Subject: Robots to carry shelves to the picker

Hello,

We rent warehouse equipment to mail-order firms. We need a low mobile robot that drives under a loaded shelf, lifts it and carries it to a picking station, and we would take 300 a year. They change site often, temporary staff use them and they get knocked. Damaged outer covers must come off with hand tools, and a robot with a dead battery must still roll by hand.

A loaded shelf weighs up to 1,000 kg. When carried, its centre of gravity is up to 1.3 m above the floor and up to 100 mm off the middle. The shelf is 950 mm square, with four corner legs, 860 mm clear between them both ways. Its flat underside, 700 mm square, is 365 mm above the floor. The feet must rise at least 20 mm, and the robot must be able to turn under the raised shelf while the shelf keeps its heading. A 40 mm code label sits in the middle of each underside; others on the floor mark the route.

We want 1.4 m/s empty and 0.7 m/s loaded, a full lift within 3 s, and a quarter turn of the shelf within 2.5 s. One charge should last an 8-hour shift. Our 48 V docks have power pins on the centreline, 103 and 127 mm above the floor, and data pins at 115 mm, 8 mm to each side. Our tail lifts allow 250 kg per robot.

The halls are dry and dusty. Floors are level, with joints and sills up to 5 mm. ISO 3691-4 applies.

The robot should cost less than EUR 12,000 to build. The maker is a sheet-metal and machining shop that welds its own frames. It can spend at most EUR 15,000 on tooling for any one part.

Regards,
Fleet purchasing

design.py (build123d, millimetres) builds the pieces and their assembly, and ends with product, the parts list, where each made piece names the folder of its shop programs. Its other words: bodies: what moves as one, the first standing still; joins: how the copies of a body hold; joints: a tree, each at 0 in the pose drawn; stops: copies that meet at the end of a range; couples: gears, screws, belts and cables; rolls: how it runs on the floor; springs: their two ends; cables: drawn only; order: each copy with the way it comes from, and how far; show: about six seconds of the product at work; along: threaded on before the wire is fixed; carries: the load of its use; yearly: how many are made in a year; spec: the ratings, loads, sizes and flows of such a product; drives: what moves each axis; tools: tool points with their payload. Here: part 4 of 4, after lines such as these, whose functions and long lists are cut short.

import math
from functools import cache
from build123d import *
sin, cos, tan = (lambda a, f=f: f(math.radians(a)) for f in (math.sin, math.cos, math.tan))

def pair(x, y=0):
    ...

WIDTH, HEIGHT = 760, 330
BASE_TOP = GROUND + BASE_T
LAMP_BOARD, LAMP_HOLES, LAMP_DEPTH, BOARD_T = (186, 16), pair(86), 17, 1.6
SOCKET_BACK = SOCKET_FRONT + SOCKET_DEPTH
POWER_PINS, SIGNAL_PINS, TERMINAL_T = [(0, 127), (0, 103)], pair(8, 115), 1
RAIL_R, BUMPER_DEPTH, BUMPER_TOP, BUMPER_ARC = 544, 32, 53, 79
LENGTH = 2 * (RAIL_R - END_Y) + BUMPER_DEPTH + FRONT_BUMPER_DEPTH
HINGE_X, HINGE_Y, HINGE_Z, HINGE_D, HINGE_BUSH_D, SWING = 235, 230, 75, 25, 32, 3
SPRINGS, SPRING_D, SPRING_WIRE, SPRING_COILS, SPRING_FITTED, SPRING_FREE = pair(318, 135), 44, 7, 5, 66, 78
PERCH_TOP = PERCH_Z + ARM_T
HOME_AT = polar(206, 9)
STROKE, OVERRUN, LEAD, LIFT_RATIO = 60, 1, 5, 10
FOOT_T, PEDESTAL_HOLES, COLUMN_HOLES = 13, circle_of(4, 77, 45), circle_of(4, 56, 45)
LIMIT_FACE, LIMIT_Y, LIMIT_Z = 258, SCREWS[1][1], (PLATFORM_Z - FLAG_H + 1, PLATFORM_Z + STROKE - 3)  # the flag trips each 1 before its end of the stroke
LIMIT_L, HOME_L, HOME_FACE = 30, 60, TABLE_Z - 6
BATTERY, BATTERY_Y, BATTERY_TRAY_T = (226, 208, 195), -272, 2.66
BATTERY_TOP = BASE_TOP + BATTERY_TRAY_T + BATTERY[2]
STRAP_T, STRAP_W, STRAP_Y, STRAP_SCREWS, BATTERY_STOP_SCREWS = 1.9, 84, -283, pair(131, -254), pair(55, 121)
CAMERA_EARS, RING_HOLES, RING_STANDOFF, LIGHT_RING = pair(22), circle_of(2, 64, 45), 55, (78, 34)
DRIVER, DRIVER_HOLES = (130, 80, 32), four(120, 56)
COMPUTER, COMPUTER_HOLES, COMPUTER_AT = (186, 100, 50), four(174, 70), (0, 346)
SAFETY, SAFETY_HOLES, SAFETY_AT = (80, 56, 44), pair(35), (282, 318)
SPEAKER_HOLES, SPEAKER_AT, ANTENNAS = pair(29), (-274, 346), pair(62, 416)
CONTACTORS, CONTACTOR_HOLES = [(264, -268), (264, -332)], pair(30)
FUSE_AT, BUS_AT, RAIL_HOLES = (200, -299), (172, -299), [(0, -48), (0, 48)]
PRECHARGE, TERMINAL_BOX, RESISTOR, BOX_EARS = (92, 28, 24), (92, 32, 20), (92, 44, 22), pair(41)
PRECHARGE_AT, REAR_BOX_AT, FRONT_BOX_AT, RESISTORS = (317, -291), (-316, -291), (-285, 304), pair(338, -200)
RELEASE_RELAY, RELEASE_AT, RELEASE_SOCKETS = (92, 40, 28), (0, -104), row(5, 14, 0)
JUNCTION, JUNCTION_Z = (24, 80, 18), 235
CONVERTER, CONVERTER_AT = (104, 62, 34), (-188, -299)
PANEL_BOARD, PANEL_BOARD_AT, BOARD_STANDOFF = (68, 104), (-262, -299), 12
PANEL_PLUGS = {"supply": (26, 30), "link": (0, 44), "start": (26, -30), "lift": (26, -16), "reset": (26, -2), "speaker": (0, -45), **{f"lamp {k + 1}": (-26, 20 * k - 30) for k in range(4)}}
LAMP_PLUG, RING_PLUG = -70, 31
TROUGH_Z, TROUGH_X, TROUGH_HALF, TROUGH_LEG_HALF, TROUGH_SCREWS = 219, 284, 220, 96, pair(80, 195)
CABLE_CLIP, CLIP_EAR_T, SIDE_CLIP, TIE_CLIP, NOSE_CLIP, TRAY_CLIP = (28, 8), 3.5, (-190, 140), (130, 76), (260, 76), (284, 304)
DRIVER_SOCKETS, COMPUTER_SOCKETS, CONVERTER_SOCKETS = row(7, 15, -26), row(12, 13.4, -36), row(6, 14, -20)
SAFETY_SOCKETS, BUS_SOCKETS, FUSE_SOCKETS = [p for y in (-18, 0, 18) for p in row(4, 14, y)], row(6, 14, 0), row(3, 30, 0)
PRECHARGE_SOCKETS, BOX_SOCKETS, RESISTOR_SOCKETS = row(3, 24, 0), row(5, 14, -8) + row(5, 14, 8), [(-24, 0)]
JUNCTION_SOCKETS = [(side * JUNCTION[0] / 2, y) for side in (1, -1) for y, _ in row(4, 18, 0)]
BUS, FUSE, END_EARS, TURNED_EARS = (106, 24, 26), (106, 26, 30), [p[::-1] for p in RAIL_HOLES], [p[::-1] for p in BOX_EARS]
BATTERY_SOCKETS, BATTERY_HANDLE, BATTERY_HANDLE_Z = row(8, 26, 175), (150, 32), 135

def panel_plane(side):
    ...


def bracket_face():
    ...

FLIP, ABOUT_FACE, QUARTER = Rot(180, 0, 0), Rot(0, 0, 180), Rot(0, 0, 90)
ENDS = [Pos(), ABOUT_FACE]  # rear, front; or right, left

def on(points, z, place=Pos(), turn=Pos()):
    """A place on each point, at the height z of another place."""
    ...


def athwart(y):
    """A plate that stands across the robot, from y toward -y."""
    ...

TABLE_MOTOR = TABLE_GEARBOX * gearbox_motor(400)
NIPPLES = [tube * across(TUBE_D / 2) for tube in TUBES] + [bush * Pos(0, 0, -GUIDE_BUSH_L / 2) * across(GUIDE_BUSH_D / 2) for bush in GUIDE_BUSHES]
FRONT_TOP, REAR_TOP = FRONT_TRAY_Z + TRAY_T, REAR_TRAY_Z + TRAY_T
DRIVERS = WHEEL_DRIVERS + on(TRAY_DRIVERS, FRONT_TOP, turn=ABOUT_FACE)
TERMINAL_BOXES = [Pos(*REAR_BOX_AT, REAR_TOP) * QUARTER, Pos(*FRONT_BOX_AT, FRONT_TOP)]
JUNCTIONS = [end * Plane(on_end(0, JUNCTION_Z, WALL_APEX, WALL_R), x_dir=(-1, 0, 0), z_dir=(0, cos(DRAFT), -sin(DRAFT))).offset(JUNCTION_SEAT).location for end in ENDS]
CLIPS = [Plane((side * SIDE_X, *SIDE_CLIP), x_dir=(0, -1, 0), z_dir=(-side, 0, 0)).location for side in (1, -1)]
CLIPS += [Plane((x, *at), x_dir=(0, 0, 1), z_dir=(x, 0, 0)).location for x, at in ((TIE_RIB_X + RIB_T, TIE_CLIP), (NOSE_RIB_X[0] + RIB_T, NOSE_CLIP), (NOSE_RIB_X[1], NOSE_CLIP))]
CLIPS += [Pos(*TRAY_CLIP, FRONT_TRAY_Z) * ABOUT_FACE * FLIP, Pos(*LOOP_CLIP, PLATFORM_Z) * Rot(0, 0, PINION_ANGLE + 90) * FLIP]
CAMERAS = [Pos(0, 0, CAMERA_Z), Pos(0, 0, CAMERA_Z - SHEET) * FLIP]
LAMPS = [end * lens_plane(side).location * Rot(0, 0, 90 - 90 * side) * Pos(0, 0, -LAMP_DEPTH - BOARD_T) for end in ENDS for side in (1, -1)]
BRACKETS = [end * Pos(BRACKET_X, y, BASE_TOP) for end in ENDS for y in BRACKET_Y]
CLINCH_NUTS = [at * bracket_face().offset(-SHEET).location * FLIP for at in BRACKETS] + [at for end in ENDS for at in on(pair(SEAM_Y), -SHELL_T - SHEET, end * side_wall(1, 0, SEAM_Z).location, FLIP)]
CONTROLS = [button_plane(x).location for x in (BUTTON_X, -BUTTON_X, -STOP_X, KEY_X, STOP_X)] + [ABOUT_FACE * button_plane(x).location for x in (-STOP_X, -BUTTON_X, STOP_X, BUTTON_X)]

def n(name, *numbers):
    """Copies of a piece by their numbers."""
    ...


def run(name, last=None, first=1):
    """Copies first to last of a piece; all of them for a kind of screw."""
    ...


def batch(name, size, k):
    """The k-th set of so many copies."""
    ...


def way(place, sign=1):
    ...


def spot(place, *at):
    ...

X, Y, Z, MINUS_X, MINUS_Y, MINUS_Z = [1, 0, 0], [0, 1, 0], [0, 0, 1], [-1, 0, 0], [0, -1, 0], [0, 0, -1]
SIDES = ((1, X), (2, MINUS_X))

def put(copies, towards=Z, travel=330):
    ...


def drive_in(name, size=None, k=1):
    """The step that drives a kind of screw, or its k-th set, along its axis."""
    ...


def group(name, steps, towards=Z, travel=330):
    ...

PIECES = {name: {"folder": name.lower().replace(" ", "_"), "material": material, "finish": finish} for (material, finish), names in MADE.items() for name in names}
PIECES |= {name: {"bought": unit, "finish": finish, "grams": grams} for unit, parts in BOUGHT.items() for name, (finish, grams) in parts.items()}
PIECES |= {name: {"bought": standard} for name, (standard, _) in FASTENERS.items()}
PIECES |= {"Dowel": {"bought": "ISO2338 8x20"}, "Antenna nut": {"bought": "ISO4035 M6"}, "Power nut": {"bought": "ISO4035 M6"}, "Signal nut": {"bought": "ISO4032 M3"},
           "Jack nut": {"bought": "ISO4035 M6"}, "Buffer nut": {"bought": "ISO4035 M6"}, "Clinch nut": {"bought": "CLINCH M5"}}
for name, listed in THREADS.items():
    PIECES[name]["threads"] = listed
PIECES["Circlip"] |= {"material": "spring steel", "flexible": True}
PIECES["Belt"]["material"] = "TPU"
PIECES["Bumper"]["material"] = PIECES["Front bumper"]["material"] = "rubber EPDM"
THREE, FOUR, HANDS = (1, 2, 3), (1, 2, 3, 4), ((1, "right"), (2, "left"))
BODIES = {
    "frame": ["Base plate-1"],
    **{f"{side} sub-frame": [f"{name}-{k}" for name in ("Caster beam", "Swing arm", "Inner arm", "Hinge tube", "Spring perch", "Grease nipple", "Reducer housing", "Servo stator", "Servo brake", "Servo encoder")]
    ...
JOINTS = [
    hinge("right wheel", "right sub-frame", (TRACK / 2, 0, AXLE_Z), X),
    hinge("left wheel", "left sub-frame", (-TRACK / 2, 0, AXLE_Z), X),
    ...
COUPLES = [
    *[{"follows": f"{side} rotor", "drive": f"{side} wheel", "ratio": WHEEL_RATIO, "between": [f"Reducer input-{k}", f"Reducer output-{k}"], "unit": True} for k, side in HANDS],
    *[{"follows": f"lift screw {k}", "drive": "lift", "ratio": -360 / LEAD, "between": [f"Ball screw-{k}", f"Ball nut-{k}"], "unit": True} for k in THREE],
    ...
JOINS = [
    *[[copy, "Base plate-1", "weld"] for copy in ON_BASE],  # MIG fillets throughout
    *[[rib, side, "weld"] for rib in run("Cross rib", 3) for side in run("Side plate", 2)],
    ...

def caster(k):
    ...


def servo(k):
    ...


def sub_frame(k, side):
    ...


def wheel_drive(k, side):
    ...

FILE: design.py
def lift_screw(k):
    spindle = [put([f"Ball screw-{k}", f"Ball nut-{k}"]), put(f"Nut ring-{k}", MINUS_Z, 140), drive_in("Nut ring screw", 2, k),
               put(f"Pulley key-{k}", X, 30), put(f"Pulley-{k}", MINUS_Z, 90), put(f"Pulley spacer-{k}", MINUS_Z, 60)]
    bearings = [put([f"Bearing inner ring-{j}", f"Bearing outer ring-{j}"], Z, 40) for j in (k, k + 3)]
    return group(f"lift screw {k}", [put(f"Pedestal-{k}"), *bearings, put(f"Circlip-{k}", Z, 20), *group(f"spindle {k}", spindle, Z, 60), put(f"Lock nut-{k}", MINUS_Z, 90)])


CONTROL_COPIES = [["Push button-1"], ["Push button-2"], ["Start button-1"], ["Key switch-1", "Key knob-1"], ["Stop switch-1", "Stop mushroom-1"], ["Stop switch-2", "Stop mushroom-2"], ["Push button-3"],
                  ["Brake release switch-1"], ["Service socket-1"]]


def dressed_shell(k, name, right_panel, controls):
    end, steps = ENDS[k - 1], [put(name), put(f"Seam strip-{k}", MINUS_X if k == 1 else X, 20), put(f"Shell junction-{k}", way(JUNCTIONS[k - 1]), 40)]
    for j, side, plate, glass in ((2 * k - 1, 1, right_panel, "Right lens"), (2 * k, -1, f"Left panel-{k}", "Left lens")):
        inward = way(LAMPS[j - 1], -1)
        steps += [put(plate, way(end * panel_plane(side).location), 30), *group(f"lamp {j}", [put(f"{glass}-{k}"), put(f"Lamp board-{j}", inward, 30), drive_in("Lamp screw", 2, j)], inward, 40)]
    for j in controls:
        steps += [put(CONTROL_COPIES[j], way(CONTROLS[j]), 60), put(f"Panel nut-{j + 1}", way(CONTROLS[j], -1), 50)]
    return [*group(f"shell {k}", steps, MINUS_Y if k == 1 else Y, 500), drive_in("Shell screw", 3, 2 * k - 1), drive_in("Shell screw", 3, 2 * k)]


def contact_steps(kind):
    """The first nut holds the contact; the terminal is clamped between two nuts, metal on metal."""
    return [put(run(f"{kind} contact", 2), MINUS_Y, 70), *[put(copies, Y, 30) for copies in (n(f"{kind} nut", 1, 2), run(f"{kind} terminal", 2), n(f"{kind} nut", 3, 4))]]


def clip_steps(k):
    return [put(f"{name}-{k}", way(CLIPS[k - 1]), 20) for name in ("Cable clip", "Clip screw")]


def trough_steps(k, side):
    steps = [put(f"Cable trough-{k}"), put(batch("Clinch nut", 2, k + 4), way(CLINCH_NUTS[2 * k + 6]), 10), put(n("Cable clamp", k, k + 2, k + 4))]
    return [{"group": f"trough {k}", "steps": steps}, {"put": [f"@trough {k}"], "path": [[14 * v for v in side], [0, 0, 200]]}, drive_in("Trough screw", 2, k)]


def bumper_steps(k, edge, outward):
    return [*group(f"bumper {k}", [put(f"Bumper rail-{k}"), put(batch("Rail tab", 4, k), Z, 30), put(edge, outward, 60)], outward, 80), drive_in("Rail screw", 4, k)]


def camera_steps(k, side):
    return [put(f"Camera-{k}", side, 120), drive_in("Camera screw", 2, k), put(batch("Ring standoff", 2, k), side, 120), put(f"Light ring-{k}", side, 80), drive_in("Board screw", 2, k)]


ORDER = [
    put("Base plate-1"), put(run("Hinge lug", 4)), put(run("Caster bridge", 2)), put(run("Side plate", 2)), put(run("Cross rib", 3)), put(run("Nose rib", 2)), put("Tie rib-1"),
    put(run("Gearbox stand", 2)), put("Battery tray-1"),
    put(run("Lifting eye", 4)),  # by these the bare frame is set on trestles
    *[step for k in range(1, 6) for step in clip_steps(k)],
    put(caster(1), MINUS_Z, 100), put(caster(2), MINUS_Z, 100), drive_in("Caster screw", 8),
    *group("cameras", [put("Camera bridge-1"), *camera_steps(1, Z), *camera_steps(2, MINUS_Z)]), drive_in("Camera bridge screw", 2, 1), drive_in("Camera bridge screw", 2, 2),
    put(run("Spring post", 2)), drive_in("Spring post screw"),
    *[step for k, side in SIDES for step in sub_frame(k, side)],
    put(run("Spring", 2)), put(run("Spring cap", 2)), drive_in("Spring cap screw"),
    *group("lift drive", [put(["Lift gearbox-1", "Lift gearbox shaft-1", "Lift gearbox input-1"]), *servo(3), put("Gearbox bracket-1"), drive_in("Lift gearbox screw"),
                          put("Pulley-4"), put("End washer-4"), drive_in("End screw", 1, 4),
                          put("Idler foot-1", Y, 40), put(["Idler sleeve-1", "Idler roller-1"], Z, 60), drive_in("Idler screw")]),  # tightened once the belt is tensioned
    drive_in("Gearbox bracket screw"),
    *[step for k in THREE for step in lift_screw(k)],
    *[{"put": n("Pedestal screw", k, k + 4, k + 8), "path": [[0, 0, 25], [x / 10, y / 10, 0], [0, 0, 300]]} for k, (x, y) in zip(FOUR, PEDESTAL_HOLES)],
    *[step for k in THREE for step in group(f"guide {k}", [put(f"Guide column-{k}"), put(f"Guide post-{k}", Z, 60)])], drive_in("Column screw"),
    *[step for k, side in SIDES for step in (*wheel_drive(k, side), put(f"Servo driver-{k}", side, 120), drive_in("Wheel driver screw", 4, k))],
    put(run("Brake resistor", 2)), drive_in("Resistor screw"), put("Brake release relay-1"), drive_in("Relay screw"),
    {"put": ["Belt-1"], "in_place": "wound"},  # an endless belt, laid slack over the screws and then tensioned
    *group("jack", [put("Jack screw-1"), put("Jack nut-1", MINUS_Y, 30)], Y, 30),
    put("Battery stop-1"), drive_in("Battery stop screw", 2),
    *group("platform", [put("Platform-1"), put(run("Guide bush", 3), MINUS_Z, 20), drive_in("Bush screw"), put("Limit flag-1", MINUS_Z, 20), drive_in("Limit flag screw"),
                        *[put(f"Grease nipple-{k}", way(NIPPLES[k - 1]), 10) for k in (3, 4, 5)], *clip_steps(7),
                        *group("table drive", [put(["Table gearbox-1", "Table gearbox shaft-1", "Table gearbox input-1"]),
                                               put(["Table stator-1", "Table rotor-1", "Table brake-1", "Table encoder-1"], way(TABLE_MOTOR, -1), 50), drive_in("Table motor screw")], MINUS_Z, 80),
                        drive_in("Table gearbox screw"), put("Home sensor-1", Z, 30), put("Sensor nut-3", Z, 60),
                        # The dowels are pressed on the bench, with the anvil under the gear ring, so that no force passes the balls
                        *group("slewing ring", [put(["Slewing gear ring-1", "Slewing inner ring-1"]), put(run("Dowel", 2), Z, 30)], Z, 80),
                        drive_in("Slewing ring screw"), put("Pinion-1", Z, 60), put("End washer-5", Z, 30), drive_in("End screw", 1, 5)]),
    drive_in("Nut flange screw"),  # these and the bush screws are tightened only now, when each nut and bush has centred itself on its shaft
    put(run("End washer", 3), Z, 30), drive_in("End screw", 3),
    put("Limit plate-1", MINUS_X, 120), drive_in("Limit plate screw"), put(run("Limit sensor", 2), MINUS_X, 60), put(run("Sensor nut", 2), MINUS_X, 30),
    put("Scanner bracket-1"), drive_in("Scanner bracket screw"), put("Scanner-1"), drive_in("Scanner screw"),
    *[step for k, at in enumerate(BRACKETS, 1) for step in group(f"bracket {k}", [put(f"Shell bracket-{k}"), put(f"Clinch nut-{k}", way(at * bracket_face().location, -1), 10)], X if k < 5 else MINUS_X, 60)],
    drive_in("Shell bracket screw"), *[step for k, side in SIDES for step in trough_steps(k, side)], *bumper_steps(2, "Front bumper-1", Y),
    put(run("Rear standoff", 6) + run("Long standoff", 6)),
    put("Battery-1", MINUS_Y), put("Battery stop-2", MINUS_Y, 80), drive_in("Battery stop screw", 2, 2),
    *group("socket", [put("Socket housing-1"), *contact_steps("Signal"), *contact_steps("Power"), put("Socket bracket-1", Y, 50), drive_in("Socket housing screw")], MINUS_Y, 80), drive_in("Socket screw"),
    *bumper_steps(1, "Bumper-1", MINUS_Y), put(["Power tray-1", "Signal tray-1"]), put("Battery strap-1"), drive_in("Strap screw"), put(n("Cable clamp", 7, 8)),
    *group("front tray", [put("Front tray-1"), put(run("Antenna", 2), Z, 20), put(run("Antenna nut", 2), MINUS_Z, 20), put(run("Cable bushing", 2), Z, 20), *clip_steps(6)]), drive_in("Tray screw"),
    put(run("Board standoff", 4)), put("Panel board-1"), drive_in("Board screw", 4, 2),
    put([*n("Servo driver", 3, 4), "Computer-1", "Safety controller-1", "Speaker-1", *run("Contactor", 2), "Fuse holder-1", "Distribution block-1", "Converter-1", "Pre-charge unit-1", *run("Terminal box", 2)]),
    drive_in("Unit screw"), put(run("Rear deck post", 2) + run("Front deck post", 2)),
    *[step for k in FOUR for step in group(f"buffer {k}", [put(f"Deck buffer-{k}"), put(f"Buffer nut-{k}", MINUS_Z, 20)], Z, 30)],
    *dressed_shell(1, "Rear shell-1", "Right panel-1", range(5)), *dressed_shell(2, "Front shell-1", "Service panel-1", range(5, 9)),
    *group("turntable", [put("Turntable plate-1"), put("Table skirt-1", MINUS_Z, 20), drive_in("Home flag screw")], Z, 90), drive_in("Turntable screw"),
    *group("well", [put("Camera well-1"), put("Camera window-1", Z, 70)], Z, 80), put("Inner ring-1", Z, 20), drive_in("Inner ring screw"), put(run("Pad", 2), Z, 20),
]


def lead(d, finish, *corners, riding=0, body="platform"):
    """A cable from plug to plug round these corners; the first so many of them ride on that body."""
    line = [Vector(c) for c in corners]
    legs = [b - a for a, b in zip(line, line[1:])]
    ways = [leg.normalized() for leg in legs]
    need = [0] + [3.3 * d * tan(a.get_angle(b) / 2) for a, b in zip(ways, ways[1:])] + [0]
    room = [min(1, 0.98 * leg.length / (a + b + 1e-9)) for leg, a, b in zip(legs, need, need[1:])]
    through = [(0, line[0], ways[0])]
    for k in range(1, len(legs)):
        cut = need[k] * min(room[k - 1], room[k])
        through += [(k, line[k] - ways[k - 1] * cut, ways[k - 1]), (k, line[k] + ways[k] * cut, ways[k])]
    through.append((len(legs), line[-1], ways[-1]))
    return {"d": d, "finish": finish, "through": [[body if k < riding else "frame", [round(v, 1) for v in at], [round(v, 3) for v in to]] for k, at, to in through]}


def sockets(place, points, high, names):
    """The mouths of a unit's sockets, by name."""
    return {name: spot(place, x, y, high + 7) for name, (x, y) in zip(names.split(", "), points)}


def rise(plug, z):
    """From a plug straight up to the height z."""
    return [plug, (plug[0], plug[1], z)]


def drop(plug, z):
    return rise(plug, z)[::-1]


def from_side(plug, x):
    return [(x, plug[1], plug[2]), plug]


def from_behind(plug, y):
    return [(plug[0], y, plug[2]), plug]


def trough(x, d, start, end):
    """Along a cable trough, under its clamps."""
    return [(x, y, TROUGH_Z + d / 2 + 1.3) for y in (start, end)]


def strap(y, d, start, end):
    """Across the battery strap, under its clamps."""
    return [(x, y, BATTERY_TOP + STRAP_T + d / 2 + 1.3) for x in (start, end)]


def riser(x, y, start, end):
    return [(x, y, start), (x, y, end)]


def clipped(k, lane, start, end):
    """Through cable clip k, so far from its screw."""
    return [spot(CLIPS[k - 1], lane, y, 1 + CABLE_CLIP[1] / 2) for y in (start, end)]


def junction(k, socket, reach):
    """Along the wall into a socket of shell k's junction box."""
    x, y = JUNCTION_SOCKETS[socket]
    return [spot(JUNCTIONS[k - 1], x + math.copysign(out, x), y, JUNCTION[2] / 2) for out in (reach, 7)]


RED, BLACK, ORANGE, GREY, GREEN, YELLOW, BLUE = (f"{colour} rubber" for colour in ("red", "black", "orange", "grey", "green", "yellow", "blue"))
AT_BATTERY = sockets(Pos(0, 0, BASE_TOP + BATTERY_TRAY_T) * athwart(BATTERY_Y), BATTERY_SOCKETS, BATTERY[1] / 2, "auxiliary, data, key, charger, charge plus, charge minus, plus, minus")
AT_FUSE = sockets(Pos(*FUSE_AT, REAR_TOP) * QUARTER, FUSE_SOCKETS, FUSE[2], "in, out, auxiliary")
AT_BUS = sockets(Pos(*BUS_AT, REAR_TOP) * QUARTER, BUS_SOCKETS, BUS[2], "minus, plus, lift, left, right, table")
AT_CONVERTER = sockets(Pos(*CONVERTER_AT, REAR_TOP) * QUARTER, CONVERTER_SOCKETS, CONVERTER[2], "minus, plus, board, cameras, front box, safety")
AT_FIRST, AT_SECOND = (sockets(at, pair(11), 53, names) for at, names in zip(on(CONTACTORS, REAR_TOP), ("out, in", "in, out")))
AT_PRECHARGE = sockets(Pos(*PRECHARGE_AT, REAR_TOP) * QUARTER, PRECHARGE_SOCKETS, PRECHARGE[2], "out, in, control")
AT_COMPUTER = sockets(Pos(*COMPUTER_AT, FRONT_TOP) * ABOUT_FACE, COMPUTER_SOCKETS, COMPUTER[2], "table, safety, right, floor camera, shelf camera, scanner, battery, left, board, 12 V, 24 V, lift")
AT_SAFETY = sockets(Pos(*SAFETY_AT, FRONT_TOP), SAFETY_SOCKETS, SAFETY[2], "24 V, rear box, left, contactor 1, table, computer, contactor 2, pre-charge, scanner, lift, front box, right")
AT_RIGHT, AT_LEFT, AT_TABLE, AT_LIFT = (sockets(at, DRIVER_SOCKETS[::order], DRIVER[2], "48 V, stop, CAN, motor, encoder, I/O, resistor") for at, order in zip(DRIVERS, (-1, 1, 1, -1)))
AT_RESISTOR = [sockets(at, RESISTOR_SOCKETS, RESISTOR[2], "lead")["lead"] for at in on(RESISTORS, BASE_TOP, turn=QUARTER)]
AT_REAR_BOX = sockets(TERMINAL_BOXES[0], BOX_SOCKETS, TERMINAL_BOX[2], "start, lamp 1, lamp 2, lift, spare, shell, key, reset, edge, safety")
AT_FRONT_BOX = sockets(TERMINAL_BOXES[1], BOX_SOCKETS, TERMINAL_BOX[2], "lamp 3, lamp 4, 24 V, release, safety, spare 1, shell, spare 2, edge, computer")
AT_RELAY = sockets(Pos(*RELEASE_AT, BASE_TOP), RELEASE_SOCKETS, RELEASE_RELAY[2], "left brake, left driver, release, right driver, right brake")
AT_BOARD = {name: spot(Pos(*PANEL_BOARD_AT, REAR_TOP + BOARD_STANDOFF), x, y, BOARD_T) for name, (x, y) in PANEL_PLUGS.items()}
AT_LAMP = [[spot(lamp, LAMP_PLUG, 0, z) for z in (0, -14)] for lamp in LAMPS]
AT_CONTROL = [[spot(at, 0, 0, -z) for z in (deep, deep + 15)] for at, deep in zip(CONTROLS, (32, 32, 32, 40, 44, 44, 32, 32, 32))]
STUD_Y, COMPUTER_FACE, LIMIT_END = SOCKET_BACK + 3.4, COMPUTER_AT[1] + COMPUTER[1] / 2, -LIMIT_FACE - LIMIT_L - 5

CABLES = [
    # 48 V, single cores: both charging contacts to the battery; its plus through the fuse and both contactors to the block, its minus straight there
    lead(6, RED, (17, STUD_Y, POWER_PINS[0][1]), (41, STUD_Y, POWER_PINS[0][1]), (31, -412, 171), *from_behind(AT_BATTERY["charge plus"], -410)),
    lead(6, BLACK, (17, STUD_Y, POWER_PINS[1][1]), (31, STUD_Y, POWER_PINS[1][1]), (53, -412, 172), *from_behind(AT_BATTERY["charge minus"], -410)),
    lead(9, RED, *rise(AT_FUSE["in"], 239), (170, -395, 238), *from_behind(AT_BATTERY["plus"], -419)),
    lead(9, RED, *rise(AT_FUSE["out"], 262), *drop(AT_FIRST["in"], 261)),
    lead(9, RED, *rise(AT_FIRST["out"], 262), *drop(AT_SECOND["in"], 261)),
    lead(9, RED, *rise(AT_SECOND["out"], 265), *drop(AT_BUS["plus"], 256)),
    lead(9, BLACK, *rise(AT_BUS["minus"], 252), (151, -407, 215), *from_behind(AT_BATTERY["minus"], -417)),
    # Pre-charge unit, across contactor 2
    lead(3, RED, *rise(AT_PRECHARGE["in"], REAR_TOP + 56), spot(Pos(*AT_FIRST["out"]), 5, -3, -4)),
    lead(3, RED, *rise(AT_PRECHARGE["out"], 217), (285, -347, 228), *from_behind(spot(Pos(*AT_SECOND["out"]), 0, -6, -4), -348)),
    # Twisted pairs from the block to the drivers, and from the wheel drivers' choppers to their resistors
    lead(7, RED, *rise(AT_BUS["right"], 237), (239, -241, 211), (300, -221, 205), (331, -200, 199), *from_side(AT_RIGHT["48 V"], 331)),
    lead(7, RED, *rise(AT_BUS["table"], 223), (238, -236, 242), *trough(292, 7, -220, 212), (234, 302, 249), *drop(AT_TABLE["48 V"], 252)),
    lead(7, RED, *rise(AT_BUS["left"], 232), *strap(-296, 7, 111, -110), (-251, -240, 220), (-329, -224, 194), *from_side(AT_LEFT["48 V"], -332)),
    lead(7, RED, *rise(AT_BUS["lift"], 239), *strap(-306, 7, 111, -110), *trough(-318, 7, -212, 212), (-236, 301, 254), *drop(AT_LIFT["48 V"], 249)),
    *[lead(3, RED, *rise(plug, 72), (s * 332, -204, 75), *from_side(at["resistor"], s * 315)) for s, at, plug in zip((1, -1), (AT_RIGHT, AT_LEFT), AT_RESISTOR)],
    # Converter and its rails
    lead(3, RED, *rise(AT_FUSE["auxiliary"], 220), (178, -311, 217), (140, -314, 223), *strap(-316, 3, 118, -116), *drop(AT_CONVERTER["plus"], 227)),
    lead(3, BLACK, *rise(AT_CONVERTER["minus"], 226), (-159, -375, 217), *from_behind(AT_BATTERY["auxiliary"], -396)),
    lead(4, RED, *rise(AT_CONVERTER["board"], 229), *drop(AT_BOARD["supply"], 215)),
    lead(3, RED, *rise(AT_CONVERTER["cameras"], 225), *trough(-334, 3, -253, 226), (-196, 316, 250), (-108, 352, 262), *drop(AT_COMPUTER["12 V"], 258)),
    lead(4, RED, *rise(AT_CONVERTER["front box"], 227), *trough(-329, 4, -244, 212), *drop(AT_FRONT_BOX["24 V"], 262)),
    lead(4, RED, *rise(AT_FRONT_BOX["computer"], 235), (-206, 334, 253), (-113, 368, 261), *drop(AT_COMPUTER["24 V"], 261)),
    lead(4, RED, *rise(AT_CONVERTER["safety"], 231), *strap(-272, 4, -121, 114), (162, -256, 227), (236, -232, 220), *trough(300, 4, -228, 212), *drop(AT_SAFETY["24 V"], 279)),
    # Motors (orange; with the brake at lift and turntable) and encoders (green). They run low, far under the belt; the turntable's hang in a loop between two clips
    *[lead(7, ORANGE, *riser(s * 156, -46, 110, 139), (s * 179, -142, 114), *clipped(k, 12, s * -29, s * 60), (s * 346, -201, 183), *from_side(at["motor"], s * 336), riding=2, body=f"{side} sub-frame")
      for (k, side), s, at in zip(HANDS, (1, -1), (AT_RIGHT, AT_LEFT))],
    *[lead(5, GREEN, *riser(s * 93, -37, 108, 128), (s * 138, -138, 106), (s * 186, -173, 102), *clipped(k, 26, s * -16, s * 50), (s * 348, -217, 177), *from_side(at["encoder"], s * 343), riding=2, body=f"{side} sub-frame")
      for (k, side), s, at in zip(HANDS, (1, -1), (AT_RIGHT, AT_LEFT))],
    lead(7, ORANGE, (-48, 131, 128), (-46, 152, 128), *clipped(5, 28, -50, 13), *riser(-139, 394, 156, 254), *drop(AT_LIFT["motor"], 250)),
    lead(5, GREEN, (17, 125, 119), (17, 154, 119), *clipped(5, 16, -59, 39), *riser(-132, 386, 166, 246), *drop(AT_LIFT["encoder"], 258)),
    lead(6, ORANGE, spot(TABLE_MOTOR, 10, 36, -66), spot(TABLE_MOTOR, 20, 36, -66), *clipped(7, 21, -14, 30), (214, 244, 128), (258, 250, 128),
         *clipped(6, 21, -44, 24), *riser(141, 394, 168, 250), *drop(AT_TABLE["motor"], 250), riding=4),
    lead(5, GREEN, spot(TABLE_MOTOR, 8, 29, -123.5), spot(TABLE_MOTOR, 24, 29, -123.5), *clipped(7, 30, -22, 32), (214, 254, 138), (250, 260, 136),
         *clipped(6, 30, -36, 20), *riser(134, 385, 168, 247), *drop(AT_TABLE["encoder"], 247), riding=4),
    lead(3, GREY, *riser(*HOME_AT, HOME_FACE - HOME_L - 5, 226), (240, 95, 230), (203, 158, 230), *clipped(7, 12, -23, 29), (220, 234, 126), (262, 240, 124),
         *clipped(6, 12, -49, 28), *riser(141, 386, 157, 240), *drop(AT_TABLE["I/O"], 240), riding=6),
    lead(3, GREY, (LIMIT_END, LIMIT_Y, LIMIT_Z[0]), (-301, LIMIT_Y, LIMIT_Z[0]), *trough(-306, 3, -96, 212), (-185, 303, 246), *drop(spot(Pos(*AT_LIFT["I/O"]), -3, 0, 0), 237)),
    lead(3, GREY, (LIMIT_END, LIMIT_Y, LIMIT_Z[1]), (-303, LIMIT_Y, LIMIT_Z[1]), *trough(-298, 3, -44, 212), (-183, 305, 252), *drop(spot(Pos(*AT_LIFT["I/O"]), 3, 0, 0), 236)),
    # The computer's shielded CAN pairs to drivers, battery and panel board, and its Ethernet to the scanner and the safety controller
    lead(4, GREY, *rise(AT_COMPUTER["table"], 258), (109, 372, 262), *drop(AT_TABLE["CAN"], 250)),
    lead(4, GREY, *rise(AT_COMPUTER["lift"], 259), (-110, 375, 260), *drop(AT_LIFT["CAN"], 250)),
    lead(4, GREY, *rise(AT_COMPUTER["right"], 264), (110, 364, 274), (210, 311, 261), *trough(344, 4, 224, -234), (344, -236, 173), *from_side(AT_RIGHT["CAN"], 328)),
    lead(4, GREY, *rise(AT_COMPUTER["left"], 266), (-110, 371, 275), (-204, 339, 269), *trough(-344, 4, 232, -230), (-350, -238, 173), *from_side(AT_LEFT["CAN"], -328)),
    lead(4, GREY, *rise(AT_COMPUTER["battery"], 267), (-110, 361, 280), (-237, 363, 272), *trough(-349, 4, 230, -260), (-275, -349, 237), (-167, -388, 227), *from_behind(AT_BATTERY["data"], -397)),
    lead(4, GREY, *rise(AT_COMPUTER["board"], 261), (-110, 363, 269), (-191, 322, 254), *trough(-339, 4, 232, -259), *drop(AT_BOARD["link"], 203)),
    lead(4, GREY, (-30, 410, 126), (-52, 417, 130), *riser(-127, 395, 146, 257), (-88, 410, 268), *drop(AT_COMPUTER["scanner"], 278)),
    lead(4, GREY, *rise(AT_COMPUTER["safety"], 258), (111, 368, 269), *drop(AT_SAFETY["computer"], 260)),
    # Stop circuit, inputs: the stop button, reset button and contact edge of each end by way of its terminal box, and the scanner
    lead(3, GREY, *riser(-140, -440, BUMPER_TOP - 1, 59), (-144, -404, 74), (-174, -376, 118), (-276, -353, 126), *riser(-339, -265, 146, 209), *drop(AT_REAR_BOX["edge"], 210)),
    lead(3, GREY, *riser(-140, 440, BUMPER_TOP - 1, 57), (-124, 418, 86), *riser(-134, 401, 146, 203), (-230, 376, 226), *drop(AT_FRONT_BOX["edge"], 228)),
    lead(4, YELLOW, *rise(AT_REAR_BOX["safety"], 215), (-220, -259, 216), (-158, -246, 220), *strap(-266, 4, -117, 117), (160, -248, 214), (235, -230, 213), *trough(306, 4, -235, 212), *drop(AT_SAFETY["rear box"], 260)),

    lead(4, YELLOW, *rise(AT_FRONT_BOX["safety"], 233), (-233, 375, 211), (-144, 406, 194), (-69, 400, 194), (70, 399, 192), (145, 411, 193), (239, 380, 213), *drop(AT_SAFETY["front box"], 268)),
    lead(4, YELLOW, (30, 410, 130), (55, 410, 130), *riser(137, 401, 142, 245), (199, 383, 256), *drop(AT_SAFETY["scanner"], 253)),
    # Stop circuit, outputs: to each driver its quick stop, both STO channels and the 24 V of its brake; coils and mirror contacts; pre-charge
    lead(5, YELLOW, *rise(AT_SAFETY["right"], 262), *trough(352, 5, 212, -242), (351, -241, 183), *from_side(AT_RIGHT["stop"], 329)),
    lead(5, YELLOW, *rise(AT_SAFETY["left"], 280), *trough(312, 5, 212, -242), (236, -240, 220), (161, -258, 221), *strap(-279, 5, 118, -120), (-222, -234, 196), (-318, -222, 179), *from_side(AT_LEFT["stop"], -327)),
    lead(5, YELLOW, *rise(AT_SAFETY["table"], 257), *drop(AT_TABLE["stop"], 256)),
    lead(5, YELLOW, *rise(AT_SAFETY["lift"], 270), (218, 386, 220), (145, 409, 200), (69, 406, 193), (-70, 406, 193), (-145, 408, 201), (-190, 396, 216), (-199, 388, 244), *drop(AT_LIFT["stop"], 245)),
    lead(3, YELLOW, *rise(AT_SAFETY["contactor 1"], 258), *trough(320, 3, 212, -227), *from_side(spot(Pos(*CONTACTORS[0], REAR_TOP), 22, 0, 40), 305)),
    lead(3, YELLOW, *rise(AT_SAFETY["contactor 2"], 276), *trough(326, 3, 212, -237), *from_side(spot(Pos(*CONTACTORS[1], REAR_TOP), 22, 0, 40), 296)),
    lead(3, YELLOW, *rise(AT_SAFETY["pre-charge"], 277), *trough(332, 3, 212, -229), *drop(AT_PRECHARGE["control"], 212)),
    # Brake release (blue): each wheel brake hangs on the relay, between its driver's output and the 24 V from the front key switch or service socket
    *[lead(3, BLUE, *riser(s * 156, -46, 90, 78), (s * 120, -48, 76), (s * 100, -52, 92), *drop(AT_RELAY[f"{side} brake"], 92), riding=2, body=f"{side} sub-frame") for (_, side), s in zip(HANDS, (1, -1))],
    *[lead(3, BLUE, *rise(AT_RELAY[f"{side} driver"], 86), (s * 149, -146, 96), (s * 186, -169, 96), *clipped(k, 19.5, s * -19, s * 46), (s * 311, -210, 184), *from_side(at["I/O"], s * 330))
      for (k, side), s, at in zip(HANDS, (1, -1), (AT_RIGHT, AT_LEFT))],
    lead(4, BLUE, *rise(AT_FRONT_BOX["release"], 231), *trough(-311, 4, 207, -211), (-262, -226, 230), *clipped(2, 31.5, -52, 22), (-186, -179, 96), (-138, -152, 96), *drop(AT_RELAY["release"], 90)),
    # Each shell is wired on the bench: its controls and lamps go along the wall to its junction box
    lead(4, GREY, *AT_LAMP[0], (140, -424, 130), *junction(1, 4, 54)),
    lead(3, GREY, *AT_CONTROL[0], (150, -410, 162), (110, -430, 190), *junction(1, 5, 54)),
    lead(4, GREY, *AT_CONTROL[4], (176, -383, 161), (125, -427, 201), *junction(1, 6, 64)),
    lead(3, GREY, *AT_CONTROL[3], (215, -356, 156), (169, -385, 173), (135, -424, 210), *junction(1, 7, 74)),
    lead(4, GREY, *AT_LAMP[1], (-140, -424, 130), *junction(1, 0, 55)),
    lead(3, GREY, *AT_CONTROL[1], (-150, -410, 162), (-110, -431, 190), *junction(1, 1, 56)),
    lead(3, GREY, *AT_CONTROL[2], (-175, -389, 164), (-125, -426, 200), *junction(1, 2, 65)),
    lead(4, GREY, *AT_LAMP[3], (152, 428, 130), (130, 430, 186), *junction(2, 0, 70)),
    lead(3, GREY, *AT_CONTROL[6], (171, 402, 158), (152, 421, 181), (135, 430, 206), *junction(2, 1, 70)),
    lead(4, GREY, *AT_CONTROL[5], (199, 376, 164), (168, 414, 182), (143, 428, 225), *junction(2, 2, 71)),
    lead(4, GREY, *AT_LAMP[2], (-153, 428, 130), (-130, 430, 187), *junction(2, 4, 71)),
    lead(4, BLUE, *AT_CONTROL[8], (-171, 402, 158), (-152, 421, 181), (-135, 430, 206), *junction(2, 5, 70)),
    lead(4, BLUE, *AT_CONTROL[7], (-205, 384, 164), (-168, 414, 182), (-143, 428, 225), *junction(2, 6, 71)),
    # One plugged trunk joins each shell to its terminal box; its loop lets the shell draw back 150, where a hand reaches the plug
    lead(8, BLACK, *rise(AT_REAR_BOX["shell"], 280), (-270, -360, 280), (-235, -382, 176), (-186, -401, 176), (-151, -416, 249), *junction(1, 3, 51)),
    lead(8, BLACK, *rise(AT_FRONT_BOX["shell"], 298), (-256, 365, 290), (-224, 392, 216), (-179, 409, 212), (-151, 418, 257), *junction(2, 7, 50)),
    # From the terminal boxes: key switch to the battery's management, buttons and lamps to the panel board
    lead(3, GREY, *rise(AT_REAR_BOX["key"], 211), (-268, -350, 227), (-171, -393, 229), *from_behind(AT_BATTERY["key"], -400)),
    *[lead(4, GREY, *rise(AT_REAR_BOX[name], z), *drop(AT_BOARD[name], z)) for name, z in (("lamp 1", 215), ("lamp 2", 213))],
    *[lead(3, GREY, *rise(AT_REAR_BOX[name], z), *drop(AT_BOARD[name], z)) for name, z in (("start", 210), ("lift", 210), ("reset", 215))],
    lead(4, GREY, *rise(AT_FRONT_BOX["lamp 3"], 231), *trough(-360, 4, 238, -267), *drop(AT_BOARD["lamp 3"], 203)),
    lead(4, GREY, *rise(AT_FRONT_BOX["lamp 4"], 231), *trough(-355, 4, 235, -266), *drop(AT_BOARD["lamp 4"], 197)),
    # The charger's CAN contacts, to the battery's management
    lead(2, GREY, (16, STUD_Y, SIGNAL_PINS[0][1]), (22, STUD_Y, SIGNAL_PINS[0][1]), (23, -403, 126), (-2, -393, 162), *from_behind(spot(Pos(*AT_BATTERY["charger"]), 4, 0, 0), -389)),
    lead(2, GREY, (-16, STUD_Y, SIGNAL_PINS[1][1]), (-22, STUD_Y, SIGNAL_PINS[1][1]), (-24, -400, 134), *from_behind(spot(Pos(*AT_BATTERY["charger"]), -4, 0, 0), -389)),
    # Cameras, clipped along the ribs 50 under the belt, and their lights; antennas; the speaker, from the panel board
    lead(4, GREY, (0, 14.5, 190), (0, 55, 190), *clipped(3, 22, 21, -20), *clipped(4, 22, 20, -20), (94, 312, 136), *riser(127, 390, 146, 246), (99, 405, 261), *drop(AT_COMPUTER["shelf camera"], 264)),
    lead(4, GREY, (14.5, 0, 140), (40, 0, 140), *clipped(3, 14, 61, -20), *clipped(4, 14, 17, -26), (92, 322, 132), *riser(129, 398, 140, 241), (102, 406, 256), *drop(AT_COMPUTER["floor camera"], 261)),
    *[lead(2, GREY, spot(camera, -RING_PLUG, 0, RING_STANDOFF), spot(camera, -RING_PLUG, 0, 25), spot(camera, -14.5, 0, 25)) for camera in CAMERAS],
    *[lead(2, BLACK, *[(*at, FRONT_TOP + 12) for at in ((0.9 * x, y), (0.6 * x, y), (0.6 * x, COMPUTER_FACE))]) for x, y in ANTENNAS],
    lead(3, GREY, *rise(AT_BOARD["speaker"], 215), (-309, -249, 227), *trough(-324, 3, -222, 227), (-328, 246, 208), (-337, 288, 209), (-330, 329, 191), *from_side(spot(Pos(*SPEAKER_AT, FRONT_TOP), -24, 0, 10), -310)),
]

product = {
    "name": "Shelf-lifting warehouse robot",
    "yearly": 300,
    "pieces": PIECES,
    "bodies": BODIES,
    "joins": JOINS,
    "joints": JOINTS,
    "couples": COUPLES,
    "stops": [{"joint": f"{side} sub-frame", "at": at, "between": [f"Spring perch-{k}", f"{stop}-{k}"]} for k, side in HANDS for at, stop in ((SWING, "Spring post"), (-SWING, "Spring cap"))],
    "springs": [{"copy": f"Spring-{k}", "from": [f"{side} sub-frame", [x, y, PERCH_TOP]], "to": ["frame", [x, y, PERCH_TOP + SPRING_FITTED]]} for (k, side), (x, y) in zip(HANDS, SPRINGS)],
    "drives": [
        {"joint": "right wheel", "by": ["Servo stator-1", "Servo rotor-1"], "rated": 44, "peak": 120, "speed": 900, "brake": True},  # 2.39 Nm x 20 x 0.92; 1.57 m/s
        {"joint": "left wheel", "by": ["Servo stator-2", "Servo rotor-2"], "rated": 44, "peak": 120, "speed": 900, "brake": True},
        {"joint": "lift", "by": ["Servo stator-3", "Servo rotor-3"], "rated": 20000, "peak": 24000, "speed": 25, "brake": True},  # 10:1, lead 5; the belt limits both ratings
        {"joint": "turntable", "by": ["Table stator-1", "Table rotor-1"], "rated": 300, "peak": 400, "speed": 60, "brake": True},  # 1.27 Nm x 280 x 0.85; the pinion's key limits the peak
    ],
    "tools": [{"on": "Turntable plate-1", "at": [0, 0, HEIGHT], "payload_kg": 1000}],
    "carries": [{"on": ["Pad-1", "Pad-2"], "newtons": 9810}],
    # For level floors with joints and sills up to 5 mm, which it takes rolling, at creep speed or more. Loaded, it climbs 2 from rest; halted at a higher one, it backs off first.
    "rolls": {"along": Y, "wheels": [["right wheel", "Tyre-1"], ["left wheel", "Tyre-2"], *[[f"caster wheels {k}", f"Caster wheels-{k}"] for k in FOUR]]},
    # 48 V drive rail: battery, 30 A lasting and 100 A peak -> 80 A fuse -> contactors 1 and 2 in series -> distribution block (16 mm2, as is the return) -> 35 A fuses -> four drivers (4 mm2).
    # Contactor 1 closes first, the pre-charge unit fills the drivers' capacitors at 2.5 A, and contactor 2 closes on its ready contact. A welded contactor shows on its mirror contact and bars the start.
    # Above 58 V the wheel drivers' choppers turn braking energy into the two resistors: 3.4 kW, and 200 J each in a stop with the full load.
    # Both poles float from the frame. The charging contacts are dead until the charger has answered over CAN.
    # 48 V auxiliary: 7.5 A fuse -> converter. The key switch wakes the battery's management; the charger's contacts go to its charge port.
    # 24 V, 6 A: converter -> front terminal box -> computer, and through its CAN cables the drivers' logic and sensors; converter -> safety controller -> coils, pre-charge unit and scanner.
    # 24 V brake rail, 2 A: two relay contacts in series in the safety controller -> yellow stop leads -> the drivers' brake supply inputs -> four spring brakes,
    # those of the wheels by way of the release relay's resting contacts (blue).
    # 12 V, 3 A: converter -> the computer's camera ports -> both cameras and their light rings; converter -> panel board (2 A fuse) -> four lamp boards, and its own 5 V and 3.3 V.
    # The panel board is a CAN node: its controller reads the rear buttons, and switches the lamps and the speaker's warning tones through five transistors.
    # Drivers 1 and 2: right and left wheel motor (orange), brake (blue), encoder (green), resistor. Driver 3: turntable motor, brake, encoder, home sensor.
    # Driver 4: lift motor, brake, encoder, both limit sensors; if these and the encoder disagree, the belt has jumped and the lift is barred. Computer: cameras, antennas. There is no fan.
    # Obstacles: the computer reads the scanner, slows or stops on the motors and goes on by itself. The safety controller takes the wheel speeds and the lift's height from the stop leads
    # and switches the scanner's protective field to suit. Lift down: 1.57 m/s, creep 0.3 with the narrow field. Lift raised: 0.8 m/s, creep 0.2. Reverse is for docking only, at 0.1 m/s.
    # Stop: both stop buttons (2 NC each), both contact edges and the protective field. The safety controller calls the drivers' quick stop: lift down, 1.5 m/s2 (820 in 1.05 s) and 2 from creep;
    # lift raised, 0.8 m/s2 (400 in 1 s). At standstill, as soon as the wheels fail to slow, or after 1.2 s, it opens STO, the brake rail and both contactors, whatever drivers and computer do.
    # The spring brakes alone slow the full load at 0.8 to 1 m/s2, within the tyres' grip. Either reset button clears a stop, and neither opens a brake.
    # Brake release: while the front key switch is held, the release relay takes both wheel brakes off their drivers and feeds them itself, so the robot can be pushed.
    # Its 24 V comes from the converter or, with a dead battery, from a hand pack in the service socket. Its monitoring contact holds the stop circuit open; lift and turntable stay braked.
    "cables": CABLES,
    "order": ORDER,
    "show": [{"move": {"roll": 500}, "seconds": 1.4}, {"move": {"lift": STROKE}, "seconds": 2.5}, {"move": {"turntable": 90, "roll": 0}, "seconds": 2.3}, {"move": {"lift": 0}, "seconds": 2.5}],
    "spec": {"size": [WIDTH, LENGTH, HEIGHT], "grams": 200000, "volts": 48, "watts": 170, "run_hours": 8},
}
